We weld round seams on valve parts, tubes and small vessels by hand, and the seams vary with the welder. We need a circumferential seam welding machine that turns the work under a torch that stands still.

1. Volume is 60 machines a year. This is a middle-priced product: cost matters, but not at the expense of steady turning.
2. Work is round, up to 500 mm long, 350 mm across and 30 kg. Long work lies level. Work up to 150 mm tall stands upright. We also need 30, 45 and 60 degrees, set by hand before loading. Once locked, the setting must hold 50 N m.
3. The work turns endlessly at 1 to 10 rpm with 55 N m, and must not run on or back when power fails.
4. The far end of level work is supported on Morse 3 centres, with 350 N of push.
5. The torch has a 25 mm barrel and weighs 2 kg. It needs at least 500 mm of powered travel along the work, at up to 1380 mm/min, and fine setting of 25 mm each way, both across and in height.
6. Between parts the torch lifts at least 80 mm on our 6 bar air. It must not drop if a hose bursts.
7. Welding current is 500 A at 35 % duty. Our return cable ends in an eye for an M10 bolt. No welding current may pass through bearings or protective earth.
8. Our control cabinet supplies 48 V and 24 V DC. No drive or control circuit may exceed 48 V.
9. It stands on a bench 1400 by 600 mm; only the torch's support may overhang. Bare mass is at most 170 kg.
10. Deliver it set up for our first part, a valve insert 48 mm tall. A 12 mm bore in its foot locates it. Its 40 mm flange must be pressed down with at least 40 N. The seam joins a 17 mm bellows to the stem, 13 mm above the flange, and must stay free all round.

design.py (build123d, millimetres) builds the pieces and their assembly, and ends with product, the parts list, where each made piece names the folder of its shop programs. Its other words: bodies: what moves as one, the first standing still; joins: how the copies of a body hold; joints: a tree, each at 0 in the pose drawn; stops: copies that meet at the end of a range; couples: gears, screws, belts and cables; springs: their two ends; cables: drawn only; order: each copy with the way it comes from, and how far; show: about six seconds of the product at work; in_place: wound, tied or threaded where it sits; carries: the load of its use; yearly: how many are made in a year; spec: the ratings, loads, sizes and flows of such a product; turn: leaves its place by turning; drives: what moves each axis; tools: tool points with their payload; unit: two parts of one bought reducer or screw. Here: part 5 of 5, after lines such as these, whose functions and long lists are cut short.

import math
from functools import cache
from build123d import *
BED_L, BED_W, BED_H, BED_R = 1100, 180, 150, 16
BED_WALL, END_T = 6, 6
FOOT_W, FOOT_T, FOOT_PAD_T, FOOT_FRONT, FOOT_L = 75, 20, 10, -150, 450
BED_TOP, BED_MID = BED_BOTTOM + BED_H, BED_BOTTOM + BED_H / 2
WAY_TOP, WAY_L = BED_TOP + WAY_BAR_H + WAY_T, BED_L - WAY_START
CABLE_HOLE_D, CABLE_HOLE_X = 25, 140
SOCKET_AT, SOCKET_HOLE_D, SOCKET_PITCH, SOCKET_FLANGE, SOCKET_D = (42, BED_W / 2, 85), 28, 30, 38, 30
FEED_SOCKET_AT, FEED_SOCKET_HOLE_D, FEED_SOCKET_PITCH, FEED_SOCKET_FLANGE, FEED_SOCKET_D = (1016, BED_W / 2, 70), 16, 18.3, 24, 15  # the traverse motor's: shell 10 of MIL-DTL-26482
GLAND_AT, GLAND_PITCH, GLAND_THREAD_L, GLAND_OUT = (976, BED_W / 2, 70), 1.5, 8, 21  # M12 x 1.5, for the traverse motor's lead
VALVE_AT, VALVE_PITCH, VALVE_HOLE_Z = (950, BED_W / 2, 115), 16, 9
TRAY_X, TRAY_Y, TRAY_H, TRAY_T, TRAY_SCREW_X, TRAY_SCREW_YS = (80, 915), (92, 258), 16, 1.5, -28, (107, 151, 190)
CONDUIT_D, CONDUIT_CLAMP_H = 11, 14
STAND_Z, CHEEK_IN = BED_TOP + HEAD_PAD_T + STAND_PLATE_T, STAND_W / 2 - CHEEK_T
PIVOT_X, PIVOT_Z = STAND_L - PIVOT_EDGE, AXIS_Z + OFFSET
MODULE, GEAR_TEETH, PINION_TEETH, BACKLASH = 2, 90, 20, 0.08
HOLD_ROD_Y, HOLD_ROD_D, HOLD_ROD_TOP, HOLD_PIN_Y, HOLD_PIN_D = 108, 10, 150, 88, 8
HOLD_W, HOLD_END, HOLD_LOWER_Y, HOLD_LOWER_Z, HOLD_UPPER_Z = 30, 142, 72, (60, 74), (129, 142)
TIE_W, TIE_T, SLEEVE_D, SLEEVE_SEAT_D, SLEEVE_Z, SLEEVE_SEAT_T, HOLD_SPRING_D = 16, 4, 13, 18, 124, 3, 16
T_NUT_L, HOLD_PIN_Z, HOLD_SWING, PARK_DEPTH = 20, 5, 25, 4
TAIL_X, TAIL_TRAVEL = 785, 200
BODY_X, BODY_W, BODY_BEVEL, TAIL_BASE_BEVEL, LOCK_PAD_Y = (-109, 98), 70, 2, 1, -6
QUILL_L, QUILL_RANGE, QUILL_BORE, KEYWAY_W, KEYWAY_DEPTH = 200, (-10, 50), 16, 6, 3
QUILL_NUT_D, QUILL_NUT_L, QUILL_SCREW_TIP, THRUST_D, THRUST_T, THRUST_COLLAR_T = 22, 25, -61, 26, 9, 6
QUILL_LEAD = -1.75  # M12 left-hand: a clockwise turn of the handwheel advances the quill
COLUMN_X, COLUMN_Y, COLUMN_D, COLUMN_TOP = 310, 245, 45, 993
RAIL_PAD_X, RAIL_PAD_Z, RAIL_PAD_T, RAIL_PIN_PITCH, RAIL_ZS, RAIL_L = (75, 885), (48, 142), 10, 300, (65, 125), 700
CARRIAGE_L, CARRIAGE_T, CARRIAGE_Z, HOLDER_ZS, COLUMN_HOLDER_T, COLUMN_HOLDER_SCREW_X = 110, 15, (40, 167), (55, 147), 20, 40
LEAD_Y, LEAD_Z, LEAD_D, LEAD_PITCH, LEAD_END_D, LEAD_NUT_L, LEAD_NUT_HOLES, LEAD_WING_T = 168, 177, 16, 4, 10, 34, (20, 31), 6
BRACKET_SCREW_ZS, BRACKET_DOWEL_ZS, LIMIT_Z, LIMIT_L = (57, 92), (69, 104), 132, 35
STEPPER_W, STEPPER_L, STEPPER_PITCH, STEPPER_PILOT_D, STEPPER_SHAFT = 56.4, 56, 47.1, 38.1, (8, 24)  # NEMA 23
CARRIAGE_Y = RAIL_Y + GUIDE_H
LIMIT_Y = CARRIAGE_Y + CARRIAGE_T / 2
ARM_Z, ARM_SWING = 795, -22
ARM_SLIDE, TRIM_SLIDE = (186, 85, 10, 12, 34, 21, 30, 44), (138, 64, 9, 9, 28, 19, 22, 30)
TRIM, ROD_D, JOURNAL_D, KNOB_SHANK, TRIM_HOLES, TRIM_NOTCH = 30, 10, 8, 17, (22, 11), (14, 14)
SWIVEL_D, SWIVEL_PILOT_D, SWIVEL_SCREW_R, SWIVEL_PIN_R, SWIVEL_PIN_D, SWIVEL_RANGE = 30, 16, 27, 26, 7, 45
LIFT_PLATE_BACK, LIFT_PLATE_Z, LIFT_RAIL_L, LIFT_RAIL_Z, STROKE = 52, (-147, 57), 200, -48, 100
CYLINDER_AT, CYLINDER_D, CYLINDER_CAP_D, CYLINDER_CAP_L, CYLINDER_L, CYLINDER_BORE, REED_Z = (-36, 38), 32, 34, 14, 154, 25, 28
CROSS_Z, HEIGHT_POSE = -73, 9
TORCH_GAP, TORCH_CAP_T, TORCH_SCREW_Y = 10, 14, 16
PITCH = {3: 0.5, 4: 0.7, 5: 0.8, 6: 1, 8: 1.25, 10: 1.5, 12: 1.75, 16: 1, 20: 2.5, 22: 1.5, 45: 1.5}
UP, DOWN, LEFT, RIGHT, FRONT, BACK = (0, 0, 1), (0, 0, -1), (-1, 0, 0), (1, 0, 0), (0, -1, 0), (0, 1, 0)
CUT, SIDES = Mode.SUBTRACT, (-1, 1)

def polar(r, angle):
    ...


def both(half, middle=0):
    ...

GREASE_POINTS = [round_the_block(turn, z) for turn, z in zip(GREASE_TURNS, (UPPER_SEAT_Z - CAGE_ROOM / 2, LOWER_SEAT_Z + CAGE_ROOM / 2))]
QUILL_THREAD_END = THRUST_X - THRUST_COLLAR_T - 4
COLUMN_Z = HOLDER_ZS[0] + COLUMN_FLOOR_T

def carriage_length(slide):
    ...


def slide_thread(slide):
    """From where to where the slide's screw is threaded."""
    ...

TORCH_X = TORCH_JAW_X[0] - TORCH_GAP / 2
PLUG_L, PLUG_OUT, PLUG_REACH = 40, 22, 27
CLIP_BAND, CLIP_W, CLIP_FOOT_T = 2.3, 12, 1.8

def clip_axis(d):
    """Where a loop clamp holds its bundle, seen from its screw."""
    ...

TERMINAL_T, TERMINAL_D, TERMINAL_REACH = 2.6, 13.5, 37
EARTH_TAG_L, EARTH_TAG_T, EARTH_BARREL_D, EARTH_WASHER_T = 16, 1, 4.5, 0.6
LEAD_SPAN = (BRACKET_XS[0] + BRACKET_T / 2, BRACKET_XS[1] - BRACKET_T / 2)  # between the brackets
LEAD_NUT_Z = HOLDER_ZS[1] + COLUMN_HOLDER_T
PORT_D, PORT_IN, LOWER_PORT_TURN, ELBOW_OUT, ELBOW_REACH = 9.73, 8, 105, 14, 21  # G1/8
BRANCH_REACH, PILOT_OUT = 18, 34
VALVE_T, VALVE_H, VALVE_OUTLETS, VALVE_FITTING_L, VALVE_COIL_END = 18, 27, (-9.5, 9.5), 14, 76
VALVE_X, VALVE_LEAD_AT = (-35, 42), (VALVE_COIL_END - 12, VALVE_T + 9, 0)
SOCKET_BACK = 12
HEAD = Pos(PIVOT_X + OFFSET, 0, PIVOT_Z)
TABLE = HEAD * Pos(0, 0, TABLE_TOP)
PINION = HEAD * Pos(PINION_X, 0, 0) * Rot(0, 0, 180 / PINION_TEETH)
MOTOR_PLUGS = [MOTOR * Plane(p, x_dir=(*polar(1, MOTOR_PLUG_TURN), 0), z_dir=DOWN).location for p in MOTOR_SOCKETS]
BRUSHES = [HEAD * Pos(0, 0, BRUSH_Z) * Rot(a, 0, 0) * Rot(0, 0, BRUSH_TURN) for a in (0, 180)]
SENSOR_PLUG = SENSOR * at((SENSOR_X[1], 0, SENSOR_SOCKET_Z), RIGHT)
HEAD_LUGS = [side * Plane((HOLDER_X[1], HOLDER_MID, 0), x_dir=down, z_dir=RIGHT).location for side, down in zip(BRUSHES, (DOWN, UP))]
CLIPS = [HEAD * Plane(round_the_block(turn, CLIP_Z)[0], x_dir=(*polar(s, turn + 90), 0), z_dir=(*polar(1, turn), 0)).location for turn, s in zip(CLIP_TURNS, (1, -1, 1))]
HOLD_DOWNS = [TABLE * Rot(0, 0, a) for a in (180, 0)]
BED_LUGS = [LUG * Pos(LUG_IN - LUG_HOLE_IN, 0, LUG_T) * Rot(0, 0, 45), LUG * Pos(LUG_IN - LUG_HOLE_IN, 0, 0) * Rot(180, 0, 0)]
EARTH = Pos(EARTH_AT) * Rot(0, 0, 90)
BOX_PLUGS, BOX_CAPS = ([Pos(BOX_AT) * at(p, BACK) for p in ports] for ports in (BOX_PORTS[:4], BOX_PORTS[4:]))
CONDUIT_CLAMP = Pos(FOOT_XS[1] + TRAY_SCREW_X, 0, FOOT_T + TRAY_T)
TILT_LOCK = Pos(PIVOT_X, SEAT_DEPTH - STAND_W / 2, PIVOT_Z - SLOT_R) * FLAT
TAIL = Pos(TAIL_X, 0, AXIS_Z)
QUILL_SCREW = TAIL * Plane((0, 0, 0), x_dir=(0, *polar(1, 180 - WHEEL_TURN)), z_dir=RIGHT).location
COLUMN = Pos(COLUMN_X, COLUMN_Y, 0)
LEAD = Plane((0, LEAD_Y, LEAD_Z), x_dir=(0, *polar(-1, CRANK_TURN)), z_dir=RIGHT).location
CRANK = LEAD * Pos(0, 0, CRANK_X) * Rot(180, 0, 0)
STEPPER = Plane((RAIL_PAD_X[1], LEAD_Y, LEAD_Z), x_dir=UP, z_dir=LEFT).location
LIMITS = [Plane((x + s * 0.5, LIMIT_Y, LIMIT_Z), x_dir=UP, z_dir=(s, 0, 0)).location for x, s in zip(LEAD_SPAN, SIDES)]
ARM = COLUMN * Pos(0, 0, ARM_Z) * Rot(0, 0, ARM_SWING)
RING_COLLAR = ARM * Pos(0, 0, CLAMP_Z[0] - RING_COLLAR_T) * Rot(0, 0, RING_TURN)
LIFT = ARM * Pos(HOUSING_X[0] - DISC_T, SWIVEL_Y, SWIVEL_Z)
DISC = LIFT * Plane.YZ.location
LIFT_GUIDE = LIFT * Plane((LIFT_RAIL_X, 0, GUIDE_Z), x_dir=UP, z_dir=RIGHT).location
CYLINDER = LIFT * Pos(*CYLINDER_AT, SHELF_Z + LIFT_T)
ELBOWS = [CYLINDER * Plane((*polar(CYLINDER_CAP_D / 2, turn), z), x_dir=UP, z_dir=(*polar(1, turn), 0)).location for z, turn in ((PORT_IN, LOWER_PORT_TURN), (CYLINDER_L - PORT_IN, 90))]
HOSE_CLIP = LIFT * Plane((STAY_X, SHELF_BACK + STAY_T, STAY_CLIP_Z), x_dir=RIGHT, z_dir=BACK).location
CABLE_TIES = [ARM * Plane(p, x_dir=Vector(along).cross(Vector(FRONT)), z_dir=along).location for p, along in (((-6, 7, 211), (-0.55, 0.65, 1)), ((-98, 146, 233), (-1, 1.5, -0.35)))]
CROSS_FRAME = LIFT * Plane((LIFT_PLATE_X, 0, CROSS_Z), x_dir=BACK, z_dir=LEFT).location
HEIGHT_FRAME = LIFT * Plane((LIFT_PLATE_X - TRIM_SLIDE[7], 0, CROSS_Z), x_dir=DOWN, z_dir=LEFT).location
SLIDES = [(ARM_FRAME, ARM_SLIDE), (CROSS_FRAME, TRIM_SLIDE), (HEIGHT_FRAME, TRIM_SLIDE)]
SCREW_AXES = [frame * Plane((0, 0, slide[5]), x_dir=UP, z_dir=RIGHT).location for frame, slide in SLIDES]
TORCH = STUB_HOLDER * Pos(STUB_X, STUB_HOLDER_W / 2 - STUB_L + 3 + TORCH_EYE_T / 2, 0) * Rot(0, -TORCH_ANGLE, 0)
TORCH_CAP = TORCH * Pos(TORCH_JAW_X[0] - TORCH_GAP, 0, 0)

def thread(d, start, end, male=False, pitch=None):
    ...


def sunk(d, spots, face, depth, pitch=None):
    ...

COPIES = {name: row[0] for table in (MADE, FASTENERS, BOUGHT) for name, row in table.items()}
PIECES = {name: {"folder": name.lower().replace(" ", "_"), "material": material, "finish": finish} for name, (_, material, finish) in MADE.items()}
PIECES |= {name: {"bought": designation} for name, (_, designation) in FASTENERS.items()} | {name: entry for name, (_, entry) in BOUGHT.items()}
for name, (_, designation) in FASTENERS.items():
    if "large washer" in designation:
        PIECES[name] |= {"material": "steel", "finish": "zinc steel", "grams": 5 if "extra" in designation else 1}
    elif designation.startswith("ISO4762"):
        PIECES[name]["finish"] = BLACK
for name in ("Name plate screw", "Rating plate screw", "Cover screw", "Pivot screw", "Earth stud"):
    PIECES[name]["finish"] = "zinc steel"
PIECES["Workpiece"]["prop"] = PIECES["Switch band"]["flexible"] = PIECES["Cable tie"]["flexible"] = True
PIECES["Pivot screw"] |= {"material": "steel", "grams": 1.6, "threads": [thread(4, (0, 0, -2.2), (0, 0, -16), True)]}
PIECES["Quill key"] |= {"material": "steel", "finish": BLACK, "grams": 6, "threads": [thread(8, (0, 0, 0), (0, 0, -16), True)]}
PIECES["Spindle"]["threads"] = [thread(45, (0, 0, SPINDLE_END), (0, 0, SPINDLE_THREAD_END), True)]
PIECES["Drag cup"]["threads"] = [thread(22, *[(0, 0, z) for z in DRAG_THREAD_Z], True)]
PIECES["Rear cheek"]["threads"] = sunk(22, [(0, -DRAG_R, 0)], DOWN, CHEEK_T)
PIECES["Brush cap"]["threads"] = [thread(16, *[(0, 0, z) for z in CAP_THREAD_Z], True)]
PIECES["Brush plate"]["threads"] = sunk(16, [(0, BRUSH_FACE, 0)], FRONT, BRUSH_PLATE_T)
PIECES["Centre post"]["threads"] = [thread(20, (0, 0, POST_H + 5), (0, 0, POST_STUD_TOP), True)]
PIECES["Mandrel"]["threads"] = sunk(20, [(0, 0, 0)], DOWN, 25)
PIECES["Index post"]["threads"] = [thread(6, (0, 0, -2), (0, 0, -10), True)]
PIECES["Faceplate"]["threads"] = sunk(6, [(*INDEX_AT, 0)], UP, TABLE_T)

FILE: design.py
PIECES["Quill screw"]["threads"] = [thread(12, (0, 0, QUILL_SCREW_TIP), (0, 0, QUILL_THREAD_END), True)]
PIECES["Quill nut"]["threads"] = sunk(12, [(0, 0, QUILL_NUT_L)], UP, QUILL_NUT_L)
for name, slide in (("Arm", ARM_SLIDE), ("Trim", TRIM_SLIDE)):
    PIECES[f"{name} screw"]["threads"] = [thread(10, *[(0, 0, z) for z in slide_thread(slide)], True)]
    PIECES[f"{name} carriage"]["threads"] = sunk(10, [(-carriage_length(slide) / 2, 0, slide[5])], LEFT, 25)


def copies(*names):
    """A name with a number is that copy; without one, all copies of the piece."""
    return [copy for name in names for copy in ([name] if name not in COPIES else [f"{name}-{k + 1}" for k in range(COPIES[name])])]


def some(name, *numbers):
    return [f"{name}-{k}" for k in numbers]


def spot(place, point=(0, 0, 0)):
    return list((place * Pos(point)).position)


def way(place, direction):
    return list(Vector(spot(place, direction)) - place.position)


def put(direction, travel, *names, on=Pos()):
    return {"put": copies(*names), "from": way(on, direction), "travel": travel}


def first(*names):
    return {"put": copies(*names)}


def group(name, *steps):
    return {"group": name, "steps": list(steps)}


def hinge(name, on, place, axis=UP, **more):
    return {"name": name, "type": "hinge", "on": on, "moves": name, "at": spot(place), "axis": way(place, axis), **more}


def slide(name, on, place, axis, travel, **more):
    return {"name": name, "type": "slide", "on": on, "moves": name, "at": spot(place), "axis": way(place, axis), "range": list(travel), **more}


def turns(travel, pitch):
    """Degrees of a screw that move its nut so far along the screw's axis; a left-hand pitch is negative."""
    return -360 * travel / pitch


def slide_hardware(k):
    return some("Rod washer", *range(4 * k + 1, 4 * k + 5)) + some("Rod screw", *range(4 * k + 1, 4 * k + 5))


def slide_turning(k):
    return [f"{name}-{k + 1}" for name in ("End washer", "End screw", "Knob set screw")]


def slide_steps(k, carriage, rods, screw, *knob):
    frame, (length, *_) = SLIDES[k]
    return [put(UP, 40, carriage, on=frame), put(LEFT, length + 5, *rods, on=frame),
            *[put(side, 15, *some(name, 4 * k + n, 4 * k + n + 1), on=frame) for n, side in ((1, RIGHT), (3, LEFT)) for name in ("Rod washer", "Rod screw")],
            put(LEFT, length + 5, screw, on=frame), put(RIGHT, 10, f"End washer-{k + 1}", on=frame), put(RIGHT, 15, f"End screw-{k + 1}", on=frame),
            *[put(LEFT, 25, name, on=frame) for name in knob], put(UP, 15, f"Knob set screw-{k + 1}", on=frame)]


def brush_steps(k, side):
    one = lambda name: f"{name}-{k + 1}"
    return [first(one("Brush holder")), put(FRONT, 30, one("Brush"), on=side), put(FRONT, 20, one("Brush plate"), on=side), put(FRONT, 20, *some("Holder screw", 2 * k + 1, 2 * k + 2), on=side),
            *[put(UP, 15, one(name), on=side) for name in ("Tag washer", "Tag screw")], *[put(RIGHT, 20, one(name), on=side) for name in ("Head cable lug", "Terminal washer", "Terminal screw")]]


def hold_down(k):
    return [f"Lower slider-{k}", f"Upper slider-{k}", f"Jaw-{k}", *some("Jaw screw", 2 * k - 1, 2 * k), *some("Tie", k, k + 2), *some("Tie screw", 2 * k - 1, 2 * k, 2 * k + 3, 2 * k + 4)]


HOLD_LIFT, HOLD_NAMES = HOLD_ROD_TOP - HOLD_UPPER_Z[1], ("front hold down", "rear hold down")
COLUMN_RANGE = (LEAD_SPAN[0] + CARRIAGE_L / 2 - COLUMN_X, LEAD_SPAN[1] - CARRIAGE_L / 2 - COLUMN_X)
HEIGHT_RANGE = (-TRIM - HEIGHT_POSE, TRIM - HEIGHT_POSE)
ARM_HEIGHT_RANGE = [z - RING_COLLAR.position.Z for z in (LEAD_NUT_Z, COLUMN_TOP)]
LIFT_FORCE = 247  # N, of 6 bar on the rod side of the piston
FEED_FORCE = 330  # N, of the stepper's 0.6 N m at 345 rpm on a screw that is 35 % efficient
UNLOCKED = 720  # degrees of the tilt lever that lift the collar out of its seat


# ======== Cable ways ========
def via(body, place, *points):
    return [[body, spot(place, point), way(place, Vector(direction).normalized())] for point, direction in points]


def fixed(*points):
    return via("frame", Pos(), *points)


def down_the_sleeve(x, y):
    return via("frame", Pos(CABLE_HOLE_X + x, y, 0), ((0, 0, STAND_Z + 2), DOWN), ((0, 0, BED_TOP - BED_WALL - 2), DOWN))


def through_clip(body, place, d, along, x=0, z=0):
    return via(body, place * Pos(clip_axis(d)), *[(Vector(along) * s * CLIP_W / 2 + (x, 0, z), along) for s in SIDES])


def return_cable(k):
    """From a brush holder, through its clip, under the head and freely down the window. One wide turn in the bed stores the tilt's slack, and ends on the lug."""
    s, end = SIDES[k], (TERMINAL_REACH, 0, TERMINAL_D / 2)
    return (via("tilt", HEAD_LUGS[k], (end, RIGHT)) + through_clip("tilt", CLIPS[k], 13, (FRONT, BACK)[k])[1:] + via("tilt", HEAD, ((0, 11 * s - 9, -172), (-1, -0.4 * k, 0)))
            + fixed(*SLACK_TURNS[k]) + via("frame", BED_LUGS[k], (end, LEFT)))


def head_lead(k, start):
    """Hangs in a loop beside the head, as slack for the tilt, and goes down into the bed to the control socket."""
    x, y = polar(3.5, BUNDLE_TURNS[k])
    return (start + via("tilt", HEAD, ((68 + 2 * x, 54 + 2 * y, -128), (-0.3, 0, -1))) + down_the_sleeve(x, y) + fixed(((101, 28 + 2 * y, 128 - 2 * x), (-1, 0.5, -0.1)))
            + via("frame", Pos(SOCKET_PINS), ((2 * y, 0, 3 - 2 * x), BACK)))


def motor_lead(k):
    return (via("tilt", MOTOR_PLUGS[k], ((PLUG_REACH, 0, PLUG_OUT), RIGHT)) + via("tilt", HEAD, ((-10, 52 - 9 * k, -170), (1, 0, 0.2)))
            + through_clip("tilt", CLIPS[2], 13, BACK, 3.1 * SIDES[1 - k])
            + via("tilt", HEAD, ((70, 44 - 8 * k, -94), (1, -0.5, 0.1)), ((116 - 6 * k, -16, -72 - 3 * k), UP), ((86 - 3 * k, 26 - 6 * k, -60 - 3 * k), (-0.7, 1, -0.3))))


def to_the_box(k):
    return via("frame", BOX_PLUGS[k], ((0, 0, PLUG_L), DOWN))


def feed_lead():
    """From the traverse motor through the gland, and round a loop in the bed that lets its pins be snapped in outside."""
    (x, _, z), r = GLAND_AT, (FEED_SOCKET_AT[0] - GLAND_AT[0]) / 2
    return (via("frame", STEPPER, ((-STEPPER_W / 2, 0, 8 - STEPPER_L), LEFT)) + via("frame", Pos(GLAND_AT), *[((0, y, 0), FRONT) for y in (GLAND_OUT, -GLAND_THREAD_L)])
            + fixed(((x, r, z), FRONT), ((x + r, 0, z), RIGHT), ((x + 2 * r, r, z), BACK)) + via("frame", Pos(FEED_SOCKET_AT), ((0, -SOCKET_BACK, 0), BACK)))


def conduit(k):
    """From the clamp, in a U along the tray, up the column, and through both ties of the arch."""
    z, middle, step = FOOT_T + TRAY_T + CONDUIT_D / 2, sum(TRAY_SCREW_YS[:2]) / 2, CONDUIT_D * (1 - k)
    front, back, (x, y) = middle - step, CONDUIT_BACK + step, polar(7.5, BUNDLE_TURNS[k])
    r = (back - front) / 2
    return (via("frame", CONDUIT_CLAMP, *[((s * 8, front, CONDUIT_D / 2), LEFT) for s in (1, -1)])
            + fixed(((CONDUIT_U_X, front, z), LEFT), ((CONDUIT_U_X - r, front + r, z), BACK), ((CONDUIT_U_X, back, z), RIGHT))
            + via("column", Pos(), ((COLUMN_X - 45, back, z), RIGHT))
            + via("column", COLUMN * Rot(0, 0, ARM_SWING), ((x, y, COLUMN_Z + 8), UP), ((x, y, COLUMN_TOP - 12), UP))
            + [point for body, tie, twist in zip(("column", "swivel"), CABLE_TIES, (0, 56)) for point in via(body, tie, ((*polar(6.4, BUNDLE_TURNS[k] + twist), 0), UP))]
            + DROPS[k])


SLACK_TURNS = [  # of the front and the rear return cable
    [((47, -8, 192), (-0.2, 0.2, -1)), ((60, -50, 81), (0.6, -0.3, -1)), ((154, -63, 48), (1, 0.1, 0.4)), ((196, -47, 103), (0.1, 0.3, 1)), ((158, -21, 162), (-1, 0.35, 0.4))],
    [((73, 8, 192), (-0.4, 0.1, -1)), ((65, 29, 104), (0.5, 0.7, -1)), ((198, 71, 47), (1, -0.4, 0.35)), ((228, 32, 82), (0, -1, 0.9)), ((197, -7, 117), (-1, -0.4, 0.4))]]
SOCKET_PINS = (SOCKET_AT[0], SOCKET_AT[1] - SOCKET_BACK, SOCKET_AT[2])
CONDUIT_U_X, CONDUIT_BACK, BUNDLE_TURNS = 230, 237, (150, 30, 270)
DROPS = [via("swivel", ARM, ((-158, 210, 184), (-0.15, 0.4, -1))) + through_clip("swivel", HOSE_CLIP, 2 * CONDUIT_D, BACK, -CONDUIT_D / 2),
         via("swivel", ARM, ((-125, 190, 230), (-0.7, 1, -0.25))),
         via("swivel", ARM, ((-160, 224, 192), (-0.1, 0.5, -1))) + through_clip("swivel", HOSE_CLIP, 2 * CONDUIT_D, BACK, CONDUIT_D / 2)]
HOSES = [via("frame", Pos(VALVE_AT), ((x, VALVE_T / 2, -VALVE_H / 2 - VALVE_FITTING_L), DOWN)) + conduit(k) + via("swivel", ELBOWS[k], ((ELBOW_REACH, 0, ELBOW_OUT), LEFT))
         for k, x in enumerate(VALVE_OUTLETS)]
CONDUIT_STARTS = [via("frame", Pos(VALVE_AT), ((x, VALVE_T / 2, -VALVE_H / 2 - VALVE_FITTING_L - 4), DOWN)) for x in VALVE_OUTLETS] + [fixed(((1010, 172, 34), (-1, -0.2, -0.2)))]
LEDGE = (BED_W / 2 + 4, RAIL_PAD_Z[1] + 2)  # on the rail pad's top edge, behind the brackets and under the cover

product = {
    "name": "Circumferential seam welding machine",
    "yearly": 60,
    "pieces": PIECES,
    "bodies": {  # the other levers and the pinch screws turn a little to lock; they are listed with what they are screwed into
        "frame": copies("Bed tube"),
        "tilt": copies("Upper block", "Lower block", "Front side plate", "Rear side plate", "Pivot bush", "Bearing cup", "Motor plate", "Deck dowel", "Upper seal", "Lower seal", "Head nipple",
                       "Gearmotor case", "Motor plug", "Encoder plug", "Motor screw", "Guard floor", "Guard band", "Nose screw", "Deck screw", "Brush plate", "Brush holder", "Brush", "Brush spring",
                       "Brush cap", "Holder screw", "Brush post", "Brush plate screw", "Head cable lug", "Terminal washer", "Terminal screw", "Tag washer", "Tag screw", "Cable clip", "Clip screw",
                       "Sensor plate", "Turn sensor", "Sensor plug", "Sensor spacer", "Sensor washer", "Sensor screw"),
        "tilt lock": copies("Tilt lever", "Lock collar", "Lock collar screw"),
        "spindle": copies("Spindle", "Bearing cone", "Bearing shield", "Gear", "Gear dowel", "Gear screw", "Lock nut", "Contact ring", "Ring screw", "Target screw", "Faceplate", "Table screw",
                          "Centre post", "Post screw", "Mandrel nut", "Mandrel", "Workpiece", "Index post", "Hold down base", "T nut", "T nut screw", "Hold down screw", "Hold down rod", "Guide pin",
                          "Hold down spring", "Spring sleeve", "Sleeve washer", "Sleeve screw"),
        "pinion": copies("Gearmotor shaft", "Pinion key", "Pinion", "Pinion washer", "Pinion screw"),
        "front hold down": hold_down(1),
        "rear hold down": hold_down(2),
        "tailstock": copies("Tail base", "Tail sole", "Sole dowel", "Sole screw", "Pedestal", "Tail body", "Clamp boss", "Clamp plate", "Tail washer", "Tail clamp bolt", "Quill key",
                            "Thrust bearing housing washer", "Tail cap", "Tail cap screw", "Lock plug", "Quill lock lever", "Grease nipple"),
        "quill": copies("Quill", "Quill nut"),
        "handwheel": copies("Quill screw", "Thrust bearing shaft washer", "Handwheel", "Wheel set screw-1"),
        "column": copies("Bed guide block", "Carriage plate", "Carriage screw", "Column socket", "Column holder", "Column holder screw", "Column pinch screw", "Column", "Lead nut", "Lead nut screw",
                         "Cable tie-1"),
        "traverse wheel": copies("Lead screw", "Lead screw ring", "Lead collar", "Lead collar screw", "Coupling", "Coupling screw", "Traverse motor shaft", "Traverse wheel", "Wheel set screw-2"),
        "arm height": copies("Column collar", "Collar screw"),
        "arm swing": copies("Column clamp", "Clamp washer", "Clamp screw", "Jack screw", "Arm frame", "Arm frame screw", "Arm rod", *slide_hardware(0)),
        "arm knob": copies("Arm screw", "Arm thrust washer", "Arm knob", *slide_turning(0)),
        "arm slide": copies("Arm carriage", "Arm bush", "Swivel housing", "Housing screw", "Swivel stop", "Swivel lock lever", "Swivel nut", "Keeper screw"),
        "swivel": copies("Swivel disc", "Disc screw", "Swivel washer", "Swivel screw", "Lift bracket", "Lift spacer", "Lift guide block", "Lift guide end cap", "Lift guide screw",
                         "Cylinder shelf", "Shelf screw", "Cylinder nose", "Cylinder barrel", "Cylinder cap", "Nose nut", "Check valve", "Elbow", "Reed switch", "Switch band",
                         "Hose stay", "Stay screw", "Hose clip", "Hose clip screw", "Cable tie-2"),
        "lift": copies("Piston rod", "Rod nut", "Floating joint", "Rod bracket", "Rod bracket screw", "Lift rail", "Lift rail screw", "Lift plate", "Trim frame-1", *some("Trim frame screw", 1, 2, 3, 4),
                       *some("Trim rod", 1, 2), *slide_hardware(1)),
        "cross knob": copies("Trim screw-1", "Trim knob-1", *slide_turning(1)),
        "cross trim": copies("Trim carriage-1", "Trim frame-2", *some("Trim frame screw", 5, 6, 7, 8), *some("Trim rod", 3, 4), *slide_hardware(2)),
        "height knob": copies("Trim screw-2", "Trim knob-2", *slide_turning(2)),
        "height trim": copies("Trim carriage-2", "Stub holder", "Stub holder screw", "Stub pinch washer", "Stub pinch screw", "Stub"),
        "torch angle": copies("Torch clamp", "Torch pinch screw", "Torch cap screw"),
        "torch jaw": copies("Torch cap"),
    },
    "joins": [  # the guard is TIG-welded, the rest MAG; the ways are stitched on their outer sides only, which keeps the lips clear. The beads are left undrawn
        *[[copy, "Bed tube-1", "weld"] for copy in copies("Left end plate", "Right end plate", "Foot pad", "Head pad", "Way bar", "Rail pad")],
        *[[f"Way strip-{k}", f"Way bar-{k}", "weld"] for k in (1, 2)],
        *[[f"{part}-{k}", cheek, "weld"] for k, cheek in ((1, "Front cheek-1"), (2, "Rear cheek-1")) for part in ("Cheek foot", "Gusset")],
        *[[f"Gusset-{k}", f"Cheek foot-{k}", "weld"] for k in (1, 2)],
        *[[side, block_, "weld"] for side in copies("Front side plate", "Rear side plate") for block_ in copies("Upper block", "Lower block")],
        *[[post, "Lower block-1", "weld"] for post in copies("Brush post")], ["Guard band-1", "Guard floor-1", "weld"], ["Pedestal-1", "Tail base-1", "weld"], ["Tail body-1", "Pedestal-1", "weld"],
        *[[dowel, f"Cheek foot-{k}", "press"] for k in (1, 2) for dowel in some("Stand dowel", k, k + 2)], *[[dowel, "Head pad-1", "press"] for dowel in some("Stand dowel", 5, 6)],
        *[[copy, seat, "press"] for name, seat in (("Deck dowel", "Upper block-1"), ("Sole dowel", "Tail base-1"), ("Bracket dowel", "Rail pad-1"), ("Rail pin", "Rail pad-1"),
                                                   ("Cable sleeve", "Stand plate-1"), ("Arm bush", "Arm carriage-1")) for copy in copies(name)],
        ["Lug pin-1", "Insulator-1", "press"], ["Gear dowel-1", "Gear-1", "press"], ["Quill nut-1", "Quill-1", "press"],
        ["Pivot bush-1", "Front side plate-1", "press"], ["Pivot bush-2", "Rear side plate-1", "press"],
        ["Bearing cup-1", "Upper block-1", "press"], ["Bearing cup-2", "Lower block-1", "press"], ["Bearing cone-1", "Spindle-1", "press"],
        ["Upper seal-1", "Upper block-1", "press"], ["Lower seal-1", "Lower block-1", "press"],
        *[[f"{part}-{k}", f"Hold down base-{k}", "press"] for k in (1, 2) for part in ("Hold down rod", "Guide pin")],
        *[[f"Lead screw bush-{k}", f"Screw bracket-{bracket}", "press"] for k, bracket in ((1, 1), (2, 2), (3, 1))],
        ["Contact ring-1", "Spindle-1", "clamp"], ["Column-1", "Column socket-1", "clamp"], ["Column-1", "Column holder-1", "clamp"], ["Stub-1", "Stub holder-1", "clamp"],
        ["Switch band-1", "Cylinder barrel-1", "clamp"], ["Reed switch-1", "Switch band-1", "clamp"],
    ],

    "joints": [
        hinge("tilt", "frame", Pos(PIVOT_X, 0, PIVOT_Z), BACK, range=[0, 90], after={"tilt lock": UNLOCKED}, holds_by=["Lock collar-1", "Front cheek-1"]),  # set before the work is loaded
        {**hinge("tilt lock", "tilt", TILT_LOCK, range=[0, 3600], comes_out=True), "type": "screw", "pitch": PITCH[10]},
        hinge("spindle", "tilt", HEAD),
        hinge("pinion", "tilt", PINION),
        *[{**hinge(name, "spindle", hold * Pos(0, HOLD_ROD_Y, HOLD_LOWER_Z[1]), range={"slide": [0, HOLD_LIFT], "turn": [0, HOLD_SWING]}, after={f"{name}.slide": HOLD_LIFT}), "type": "turn-slide"}
          for name, hold in zip(HOLD_NAMES, HOLD_DOWNS)],
        slide("tailstock", "frame", Pos(TAIL_X, 0, WAY_TOP), RIGHT, both(TAIL_TRAVEL), holds_by=["Tail sole-1", "Way strip-1"]),
        hinge("handwheel", "tailstock", QUILL_SCREW * Pos(0, 0, BODY_X[1]), range=sorted(turns(t, QUILL_LEAD) for t in QUILL_RANGE)),
        slide("quill", "tailstock", TAIL, RIGHT, QUILL_RANGE),
        slide("column", "frame", Pos(COLUMN_X, CARRIAGE_Y, sum(RAIL_ZS) / 2), RIGHT, COLUMN_RANGE),
        hinge("traverse wheel", "frame", LEAD * Pos(0, 0, RAIL_PAD_X[0])),
        slide("arm height", "column", RING_COLLAR, UP, ARM_HEIGHT_RANGE, comes_out=True, holds_by=["Column collar-1", "Column-1"]),
        hinge("arm swing", "arm height", ARM, after={"lift": STROKE}, holds_by=["Column clamp-1", "Column-1"]),  # the hoses allow half a turn each way
        hinge("arm knob", "arm swing", SCREW_AXES[0], range=both(-turns(TRIM, PITCH[10]))),
        slide("arm slide", "arm swing", SCREW_AXES[0], UP, both(TRIM)),
        hinge("swivel", "arm slide", DISC, range=both(SWIVEL_RANGE), holds_by=["Swivel housing-1", "Swivel disc-1"]),
        slide("lift", "swivel", LIFT_GUIDE, RIGHT, (0, STROKE)),
        hinge("cross knob", "lift", SCREW_AXES[1], range=both(-turns(TRIM, PITCH[10]))),
        slide("cross trim", "lift", SCREW_AXES[1], UP, both(TRIM)),
        hinge("height knob", "cross trim", SCREW_AXES[2], range=sorted(turns(t, PITCH[10]) for t in HEIGHT_RANGE)),
        slide("height trim", "cross trim", SCREW_AXES[2], UP, HEIGHT_RANGE),
        hinge("torch angle", "height trim", TORCH, BACK, holds_by=["Torch clamp-1", "Stub-1"]),
        slide("torch jaw", "torch angle", TORCH_CAP, RIGHT, (0, TORCH_GAP), holds_by="hand"),  # empty, it falls back on its screws; with a torch, they follow it in and squeeze
    ],
    "stops": [
        {"joint": "tilt", "at": 0, "between": ["Tilt lever-1", "Front cheek-1"]}, {"joint": "tilt", "at": 90, "between": ["Rear side plate-1", "Stop screw-1"]},
        *[{"joint": "tailstock", "at": end, "between": ["Clamp plate-1", stop]} for end, stop in zip(both(TAIL_TRAVEL), copies("Tail stop"))],
        *[{"joint": "column", "at": end, "between": ["Carriage plate-1", stop]} for end, stop in zip(COLUMN_RANGE, copies("Screw bracket"))],
        *[{"joint": "swivel", "at": end, "between": ["Swivel disc-1", "Swivel stop-1"]} for end in both(SWIVEL_RANGE)],
    ],
    "couples": [
        {"follows": "pinion", "drive": "spindle", "ratio": -GEAR_TEETH / PINION_TEETH, "between": ["Pinion-1", "Gear-1"]},
        {"follows": "quill", "drive": "handwheel", "ratio": -QUILL_LEAD / 360, "between": ["Quill nut-1", "Quill screw-1"], "left": True},
        {"follows": "traverse wheel", "drive": "column", "ratio": turns(1, LEAD_PITCH), "between": ["Lead screw-1", "Lead nut-1"], "unit": True},
        {"follows": "arm slide", "drive": "arm knob", "ratio": -PITCH[10] / 360, "between": ["Arm carriage-1", "Arm screw-1"]},
        {"follows": "cross trim", "drive": "cross knob", "ratio": -PITCH[10] / 360, "between": ["Trim carriage-1", "Trim screw-1"]},
        {"follows": "height trim", "drive": "height knob", "ratio": -PITCH[10] / 360, "between": ["Trim carriage-2", "Trim screw-2"]},
    ],
    "springs": [{"copy": f"Hold down spring-{k + 1}", "from": [name, spot(hold, (0, HOLD_ROD_Y, HOLD_LOWER_Z[1]))], "to": ["spindle", spot(hold, (0, HOLD_ROD_Y, SLEEVE_Z))]}
                for k, (name, hold) in enumerate(zip(HOLD_NAMES, HOLD_DOWNS))],
    "drives": [  # spindle: 18 N m x 4.5 x 0.97, less 5 for seals and brushes; the peak is the drive's current limit, and the brake holds 135 N m. The column's screw locks itself.
        {"joint": "spindle", "by": ["Gearmotor case-1", "Gearmotor shaft-1"], "rated": 73, "peak": 100, "speed": 60, "brake": True},
        {"joint": "column", "by": ["Traverse motor case-1", "Traverse motor shaft-1"], "rated": FEED_FORCE, "peak": FEED_FORCE, "speed": 23, "brake": False},
        {"joint": "lift", "by": ["Cylinder barrel-1", "Piston rod-1"], "rated": LIFT_FORCE, "peak": LIFT_FORCE, "speed": 80, "brake": False},
    ],
    "tools": [{"on": "Faceplate-1", "at": spot(TABLE), "payload_kg": 30}, {"on": "Torch clamp-1", "at": spot(TORCH, (TORCH_X, 0, 0)), "payload_kg": 2}],
    # The controller, with its fuse, both drives, sequence board and latching stop button, stands in a cabinet of its own. Its stop cuts both rails, so the spindle's brake sets and the torch lifts
    # 48 V DC, 3.1 A (4.3 A peak), from the servo drive: control socket pins 1 to 3 -> motor lead, 5 x 0.75 -> motor plug -> gearmotor. 24 V DC, 0.3 A, from the drive's brake output: pins 4 and 5 -> the same lead -> brake.
    # 5 V DC, 0.1 A, from the servo drive: pins 6 to 13 -> screened encoder lead, 8 x 0.14 -> encoder plug -> encoder and Hall sensors, which close the speed loop.
    # 48 V DC, 2.8 A a phase, from the stepper drive: traverse socket pins A to D -> motor lead, 4 x 0.5 -> traverse motor.
    # 24 V DC, 0.3 A, from its supply: control socket pins 14 to 16 -> sensor lead -> turn sensor (input); junction box -> plugs 1 and 4 -> limit switches (inputs), 2 -> lift valve (output), 3 -> reed switch (input).
    # Protective earth: pin 19 -> green and yellow lead -> a screw of its own in the bed's floor. Headstock and tailstock stand on laminate, and no core or screen joins them to it; they carry nothing over 48 V.
    # Welding return, 500 A at 35 %: faceplate, spindle, clamped contact ring, two brushes, their braids and holders -> two orange 50 mm2 silicone cables, 250 A each -> insulated lug on the bed's end.
    # Air, 6 bar: shop supply -> valve -> two 6 mm tubes, in conduit all the way -> both ends of the cylinder. With the coil off the torch is up; if the air fails or a tube bursts, the check valve in the cylinder's port holds it.
    "cables": [
        *[{"d": 13, "finish": "#f0641e rubber", "through": return_cable(k)} for k in range(2)],
        *[{"d": 6, "finish": "black rubber", "through": head_lead(k, motor_lead(k))} for k in range(2)],
        {"d": 6, "finish": "black rubber", "through": head_lead(2, via("tilt", SENSOR_PLUG, ((0, 0, PLUG_L - 12), UP)) + via("tilt", HEAD, ((130, -16, -62), (0, -0.2, -1)), ((95, 10, -102), (-1, 1, -0.3))))},
        {"d": 3, "finish": "#9cb62c plastic", "through": via("frame", Pos(SOCKET_PINS), ((0, 0, -7), FRONT)) + via("frame", EARTH, ((EARTH_TAG_L, 0, EARTH_BARREL_D / 2), LEFT))},
        {"d": 4, "finish": "black rubber", "through": via("frame", LIMITS[1], ((0, 0, LIMIT_L), UP)) + fixed(((900, LIMIT_Y, LIMIT_Z), RIGHT), ((1028, 172, 118), (1, 0.1, -0.3))) + to_the_box(0)},
        {"d": 4, "finish": "black rubber", "through": via("frame", Pos(VALVE_AT), (VALVE_LEAD_AT, BACK)) + fixed(((1030, 168, 94), (1, 0, -0.5))) + to_the_box(1)},
        {"d": 4, "finish": "black rubber", "through": via("frame", BOX_PLUGS[2], ((0, 0, PLUG_L), UP)) + CONDUIT_STARTS[2] + conduit(2) + via("swivel", ARM, ((-139, 213, 97), (0.1, -1, -0.7)))
         + via("swivel", CYLINDER * Rot(0, 0, -20), ((0, CYLINDER_D / 2 + 4, REED_Z + 11), DOWN))},
        {"d": 4, "finish": "black rubber", "through": via("frame", LIMITS[0], ((0, 0, LIMIT_L), UP))
         + fixed(((34, 116, 138), (0, -1, 0.3)), ((60, *LEDGE), RIGHT), ((RAIL_PAD_X[1], *LEDGE), RIGHT), ((980, 96, 150), (1, 0.1, 0)), ((1058, 176, 126), (1, 0.3, -0.6))) + to_the_box(3)},
        {"d": 6, "finish": "black rubber", "through": feed_lead()},
        *[{"d": 6, "finish": "#1e50c8 plastic", "through": hose} for hose in HOSES],
        {"d": 4, "finish": "#1e50c8 plastic", "through": via("swivel", ELBOWS[1], ((-BRANCH_REACH, 0, ELBOW_OUT), LEFT)) + through_clip("swivel", HOSE_CLIP, 2 * CONDUIT_D, BACK, z=-8)
         + via("swivel", ELBOWS[0], ((16, 0, PILOT_OUT + 14), LEFT), ((0, 0, PILOT_OUT), DOWN))},
        *[{"d": CONDUIT_D, "finish": "black plastic", "through": CONDUIT_STARTS[k] + conduit(k)} for k in range(3)],
    ],
    "order": [
        group("bed", first("Bed tube"), put(LEFT, 20, "Left end plate"), put(RIGHT, 20, "Right end plate"), put(DOWN, 20, "Foot pad"), put(BACK, 20, "Rail pad"),
              put(UP, 20, "Head pad", "Way bar"), put(UP, 20, "Way strip"), put(DOWN, 20, "Foot"), put(DOWN, 30, "Foot screw")),
        first("@bed"),
        put(FRONT, 10, "Name plate"), put(FRONT, 15, "Name plate screw"), put(BACK, 220, "Hose tray"), put(UP, 15, "Tray screw"), put(UP, 20, "Conduit clamp"), put(UP, 30, "Conduit clamp screw"),
        *[{"put": copies(name), "path": [[0, 0, 65], [-90, 0, 0]]} for name in ("Earth tag", "Earth washer")], put(UP, 170, "Earth stud"),

        put(UP, 25, *some("Stand dowel", 5, 6)), put(UP, 20, "Stand plate"),
        *[group(name.lower(), first(name), put(side, 20, f"Cheek foot-{k}"), put(UP, 20, f"Gusset-{k}"), put(DOWN, 20, *some("Stand dowel", k, k + 2)))
          for k, name, side in ((1, "Front cheek", BACK), (2, "Rear cheek", FRONT))],
        put(UP, 20, "@front cheek"), put(UP, 20, "@rear cheek"), put(UP, 25, "Stand bush"), put(UP, 10, "Stand washer"), put(UP, 50, "Stand bolt"), put(UP, 45, "Cable sleeve"),
        put(FRONT, 10, "Rating plate"), put(FRONT, 10, "Rating plate screw"),

        group("guard", first("Guard floor"), put(UP, 25, "Guard band")),
        group("drive", first("Gearmotor case", "Gearmotor shaft"), put(RIGHT, 10, "Pinion key", on=PINION), put(UP, 40, "Motor plate"), put(DOWN, 70, "Motor screw")),
        group("sensor", first("Turn sensor"), put(UP, 10, "Sensor spacer"), put(UP, 10, "Sensor plate"), put(UP, 10, "Sensor washer"), put(UP, 25, "Sensor screw")),
        group("spindle", first("Spindle"), put(DOWN, 200, "Gear"), put(UP, 25, "Gear dowel"), put(UP, 20, "Gear screw"), put(DOWN, 190, "Bearing shield-1"), put(DOWN, 190, "Bearing cone-1")),
        *[group(f"brush {k + 1}", *brush_steps(k, side)) for k, side in enumerate(BRUSHES)],
        group("lower block", first("Lower block"), put(UP, 20, "Brush post")),
        group("contact ring", first("Contact ring"), put(BACK, 15, "Target screw")),
        group("head", first("Upper block"), put(FRONT, 20, "Front side plate"), put(BACK, 20, "Rear side plate"), put(DOWN, 100, "@lower block"),
              put(FRONT, 20, "Pivot bush-1"), put(BACK, 20, "Pivot bush-2"), put(UP, 30, "Bearing cup-1"), put(DOWN, 35, "Bearing cup-2"),
              *[{"put": copies(name), "path": [[0, 0, z], [100, 0, 0]]} for name, z in (("Upper seal", -15), ("Lower seal", 15))],
              *[put(out, 20, f"Head nipple-{k + 1}") for k, (_, out) in enumerate(GREASE_POINTS)],
              put(UP, 25, "Deck dowel"), put(UP, 200, "@drive"), put(UP, 30, "@guard"), put(UP, 25, "Deck screw"),
              put(RIGHT, 90, "@contact ring"),  # it lies on the lower seal's block until the spindle is through, and is then slid up to a gauge and clamped
              put(RIGHT, 60, "@sensor"), put(UP, 50, "Nose screw"), put(UP, 200, "@spindle"), put(DOWN, 40, "Bearing cone-2"), put(DOWN, 25, "Bearing shield-2"), put(DOWN, 25, "Lock nut"),
              put(RIGHT, 45, "Ring screw"), put(UP, 30, "Pinion"), put(UP, 10, "Pinion washer"), put(UP, 15, "Pinion screw"),
              *[put(FRONT, travel, *names, on=side) for k, side in enumerate(BRUSHES) for travel, names in (
                  (50, [f"@brush {k + 1}"]), (25, some("Brush plate screw", 2 * k + 1, 2 * k + 2)), (25, [f"Brush spring-{k + 1}"]), (20, [f"Brush cap-{k + 1}"]))],
              *[put(UP, 25, f"{name}-{k + 1}", on=clip) for k, clip in enumerate(CLIPS) for name in ("Cable clip", "Clip screw")],
              put(DOWN, 15, "Motor plug", "Encoder plug"), put(RIGHT, 15, "Sensor plug")),
        put(RIGHT, 140, "@head"), put(FRONT, 35, "Pivot pin-1"), put(BACK, 35, "Pivot pin-2"), put(FRONT, 20, *some("Pivot screw", 1, 2, 3)), put(BACK, 20, *some("Pivot screw", 4, 5, 6)),
        group("tilt lock", first("Tilt lever"), put(BACK, 45, "Lock collar"), put(RIGHT, 12, "Lock collar screw")), put(FRONT, 35, "@tilt lock"),
        group("drag", first("Drag cup"), put(FRONT, 40, "Drag spring"), put(FRONT, 20, "Drag pad")), put(BACK, 25, "@drag"),
        put(UP, 15, "Stop block"), put(UP, 20, "Stop block screw", "Stop nut"), put(UP, 25, "Stop screw"),
        put(UP, 20, "Faceplate"), put(UP, 35, "Table screw"),

        group("quill", first("Quill"), put(RIGHT, 30, "Quill nut")),
        group("tailstock", first("Tail base"), put(UP, 20, "Pedestal"), put(UP, 20, "Tail body"), put(DOWN, 20, "Sole dowel"), put(DOWN, 20, "Tail sole"), put(DOWN, 20, "Sole screw"),
              put(UP, 45, "Lock plug"), put(LEFT, 130, "@quill"), put(UP, 25, "Quill key", "Grease nipple"), put(UP, 75, "Quill lock lever"), put(RIGHT, 165, "Quill screw"),
              put(RIGHT, 50, "Thrust bearing shaft washer", "Thrust bearing housing washer"), put(RIGHT, 40, "Tail cap"), put(RIGHT, 20, "Tail cap screw"),
              put(RIGHT, 25, "Handwheel"), put(RIGHT, 12, "Wheel set screw-1", on=QUILL_SCREW)),
        put(RIGHT, 360, "Clamp plate"), put(UP, 12, "Tail stop"), put(UP, 20, "@tailstock"), put(UP, 20, "Clamp boss"), put(UP, 10, "Tail washer"), put(UP, 50, "Tail clamp bolt"),

        put(BACK, 15, "Rail pin"), put(BACK, 30, "Bed rail"), put(BACK, 25, "Rail screw"), put(LEFT, 260, "Bed guide block"),
        group("carriage", first("Carriage plate"), put(BACK, 20, "Column socket", "Column holder"), put(FRONT, 30, "Column holder screw")),
        put(BACK, 20, "@carriage"), put(BACK, 25, "Carriage screw"),
        group("bracket 1", first("Screw bracket-1"), put(RIGHT, 20, "Lead screw bush-1"), put(LEFT, 20, "Lead screw bush-3", "Limit switch-1")),
        group("bracket 2", first("Screw bracket-2"), put(LEFT, 20, "Lead screw bush-2"), put(RIGHT, 20, "Limit switch-2")),
        put(UP, 30, "Lead screw", "Lead nut"), put(UP, 20, "Lead nut screw"), put(LEFT, 55, "Lead screw ring"), put(LEFT, 50, "@bracket 1"), put(RIGHT, 45, "@bracket 2"),
        put(RIGHT, 20, "Coupling"), put(RIGHT, 30, "Motor bracket"), put(BACK, 25, "Bracket dowel", "Bracket screw"),
        put(RIGHT, 30, "Traverse motor case", "Traverse motor shaft"), put(RIGHT, 60, "Traverse motor screw"),
        put(LEFT, 35, "Lead collar"), put(RIGHT, 12, "Lead collar screw", "Coupling screw", on=LEAD),
        put(LEFT, 25, "Traverse wheel"), put(RIGHT, 12, "Wheel set screw-2", on=CRANK), put(BACK, 20, "Rail cover"), put(UP, 15, "Rail cover screw"),
        put(BACK, 30, "Lift valve", "Lift valve coil", "Junction box"), put(BACK, 30, "Valve screw", "Box screw"), put(BACK, 15, "Box plug", "Box cap"),
        put(BACK, 15, "Cable gland"), put(BACK, 30, "Control socket", "Traverse socket"), put(BACK, 15, "Socket screw"),  # their pins are snapped in outside the bed, and the end stays open until then
        group("return lug", first("Insulator"), put(LEFT, 60, "Welding lug"), put(FRONT, 50, "Lug pin"), put(RIGHT, 50, "Round cover"), put(LEFT, 10, *some("Insulator washer", 1, 2)),
              put(LEFT, 30, "Insulator screw"), put(RIGHT, 15, *some("Insulator washer", 3, 4)), put(RIGHT, 15, "Insulator nut"), put(FRONT, 20, "Bed cable lug-1"), put(FRONT, 25, "Lug screw"),
              put(BACK, 20, "Bed cable lug-2"), put(BACK, 15, "Lug washer"), put(BACK, 15, "Lug nut")),
        put(LEFT, 80, "@return lug"), put(LEFT, 15, "Cover screw"),
        put(UP, 130, "Column"), put(RIGHT, 30, "Column pinch screw"), put(UP, 290, "Column collar"), put(RIGHT, 30, "Collar screw", on=RING_COLLAR),

        group("lift plate", first("Lift plate"), put(RIGHT, 25, "Lift rail", on=LIFT), put(RIGHT, 25, "Lift rail screw", on=LIFT)),
        group("lift", first("Lift bracket"), put(LEFT, 20, "Lift spacer", on=LIFT), put(LEFT, 20, "Lift guide block", "Lift guide end cap", on=LIFT),
              put(RIGHT, 35, "Lift guide screw", on=LIFT), put(LEFT, 20, "Cylinder shelf", on=LIFT), put(RIGHT, 20, "Shelf screw", on=LIFT), put(RIGHT, 15, "Swivel disc", on=LIFT),
              put(RIGHT, 20, "Disc screw", on=LIFT), put(UP, 150, "Cylinder nose", "Cylinder barrel", "Cylinder cap", "Piston rod"), put(DOWN, 140, "Nose nut"),
              put(BACK, 12, "Reed switch", on=LIFT), {"put": ["Switch band-1"], "in_place": "wound"}, *[put(UP, 12, name, on=place) for name, place in zip(("Check valve", "Elbow"), ELBOWS)],
              *[put(BACK, 15, name, on=LIFT) for name in ("Hose stay", "Stay screw", "Hose clip", "Hose clip screw")],
              put(DOWN, 25, "Rod nut"), put(DOWN, 20, "Floating joint"), put(DOWN, 15, "Rod bracket"), put(DOWN, 110, "@lift plate"), put(LEFT, 20, "Rod bracket screw", on=LIFT),
              put(UP, 20, "Trim frame-1", on=CROSS_FRAME), put(UP, 20, *some("Trim frame screw", 1, 2, 3, 4), on=CROSS_FRAME),
              *slide_steps(1, "Trim carriage-1", some("Trim rod", 1, 2), "Trim screw-1", "Trim knob-1"),
              put(UP, 20, "Trim frame-2", on=HEIGHT_FRAME), put(UP, 20, *some("Trim frame screw", 5, 6, 7, 8), on=HEIGHT_FRAME),
              *slide_steps(2, "Trim carriage-2", some("Trim rod", 3, 4), "Trim screw-2", "Trim knob-2"),
              put(LEFT, 20, "Stub holder", on=LIFT), put(LEFT, 25, "Stub holder screw", on=LIFT), put(FRONT, 45, "Stub", on=LIFT), put(UP, 10, "Stub pinch washer"), put(UP, 30, "Stub pinch screw"),
              put(FRONT, 30, "Torch clamp", on=TORCH), put(DOWN, 30, "Torch pinch screw", on=TORCH), put(LEFT, 20, "Torch cap", on=TORCH), put(LEFT, 40, "Torch cap screw", on=TORCH)),
        group("arm carriage", first("Arm carriage"), put(RIGHT, 20, *some("Arm bush", 1, 2), on=ARM), put(LEFT, 20, *some("Arm bush", 3, 4), on=ARM)),
        group("arm", first("Column clamp"), put(BACK, 20, "Arm frame", on=ARM), put(BACK, 20, "Arm frame screw", on=ARM),
              *slide_steps(0, "@arm carriage", copies("Arm rod"), "Arm screw-1", "Arm thrust washer-1", "Arm knob-1"),
              put(BACK, 20, "Swivel housing", on=ARM), put(BACK, 30, "Housing screw", on=ARM), put(LEFT, 12, "Swivel stop", on=ARM)),
        put(UP, 270, "@arm"), put(LEFT, 10, "Clamp washer", on=ARM), put(LEFT, 30, "Clamp screw", "Jack screw", on=ARM),
        put(LEFT, 90, "@lift", on=ARM), put(RIGHT, 20, "Swivel washer", on=ARM), put(RIGHT, 20, "Swivel screw", on=ARM),
        put(UP, 65, "Swivel lock lever"), put(DOWN, 15, "Swivel nut"), put(DOWN, 15, "Keeper screw"), {"put": copies("Cable tie"), "in_place": "tied"},

        put(UP, 15, "Centre post", "Index post"), put(UP, 20, "Post screw"), put(UP, 35, "Mandrel nut"), put(UP, 25, "Mandrel"), put(UP, 15, "Workpiece"),
        *[put(BACK, 35, f"T nut-{k + 1}", on=hold) for k, hold in enumerate(HOLD_DOWNS)],
        *[group(f"hold down {k}", first(f"Hold down base-{k}"), put(UP, 25, f"Guide pin-{k}"), put(UP, 25, f"Hold down rod-{k}")) for k in (1, 2)],  # pressed on the bench, with the base on the anvil
        put(UP, 20, "@hold down 1"), put(UP, 20, "@hold down 2"), put(UP, 35, "Hold down screw", "T nut screw"), put(UP, 100, "Lower slider"),
        put(UP, 85, "Hold down spring"), put(UP, 35, "Spring sleeve"), put(UP, 20, "Jaw"), put(UP, 30, "Upper slider"), put(UP, 20, "Jaw screw"), put(UP, 10, "Sleeve washer"), put(UP, 15, "Sleeve screw"),
        *[put(side, 15, *names) for side, ties, screws in ((RIGHT, (1, 4), (1, 2, 7, 8)), (LEFT, (2, 3), (3, 4, 5, 6))) for names in (some("Tie", *ties), some("Tie screw", *screws))],
    ],
    "show": [
        {"move": {"lift": STROKE, "arm height": 15}, "seconds": 0.5},
        {"move": {"column": -95, "arm knob": turns(-TRIM, PITCH[10]), "arm swing": 105}, "seconds": 1},
        {"move": {"lift": 0}, "seconds": 0.5},
        {"move": {"spindle": 360}, "seconds": 1.8, "steady": True},
        {"move": {"lift": STROKE}, "seconds": 0.4},
        {"move": {"column": 55, "tilt lock": UNLOCKED}, "seconds": 0.7},
        {"move": {"tilt": 90}, "seconds": 0.8},
        {"move": {"tilt lock": 0, "tailstock": -TAIL_TRAVEL, "handwheel": turns(QUILL_RANGE[0], QUILL_LEAD), "arm height": -100}, "seconds": 0.8},
        {"move": {"lift": 0}, "seconds": 0.4},
        {"move": {"column": 230, "spindle": 720}, "seconds": 1.6, "steady": True},
    ],
    "carries": [{"on": ["Faceplate-1"], "newtons": 300}],
    "spec": {"grams": 130000, "size": [None, None, 1000],
             "loads": [{"joint": "spindle", "newton_metres": 55}, {"joint": "tilt", "newton_metres": 50}, {"on": "Quill-1", "newtons": 350, "way": [1, 0, 0]}],
             "work": [{"drive": "lift", "by": "fluid", "out": "lift", "travel": STROKE, "newtons": 20, "rated": LIFT_FORCE}]},
}
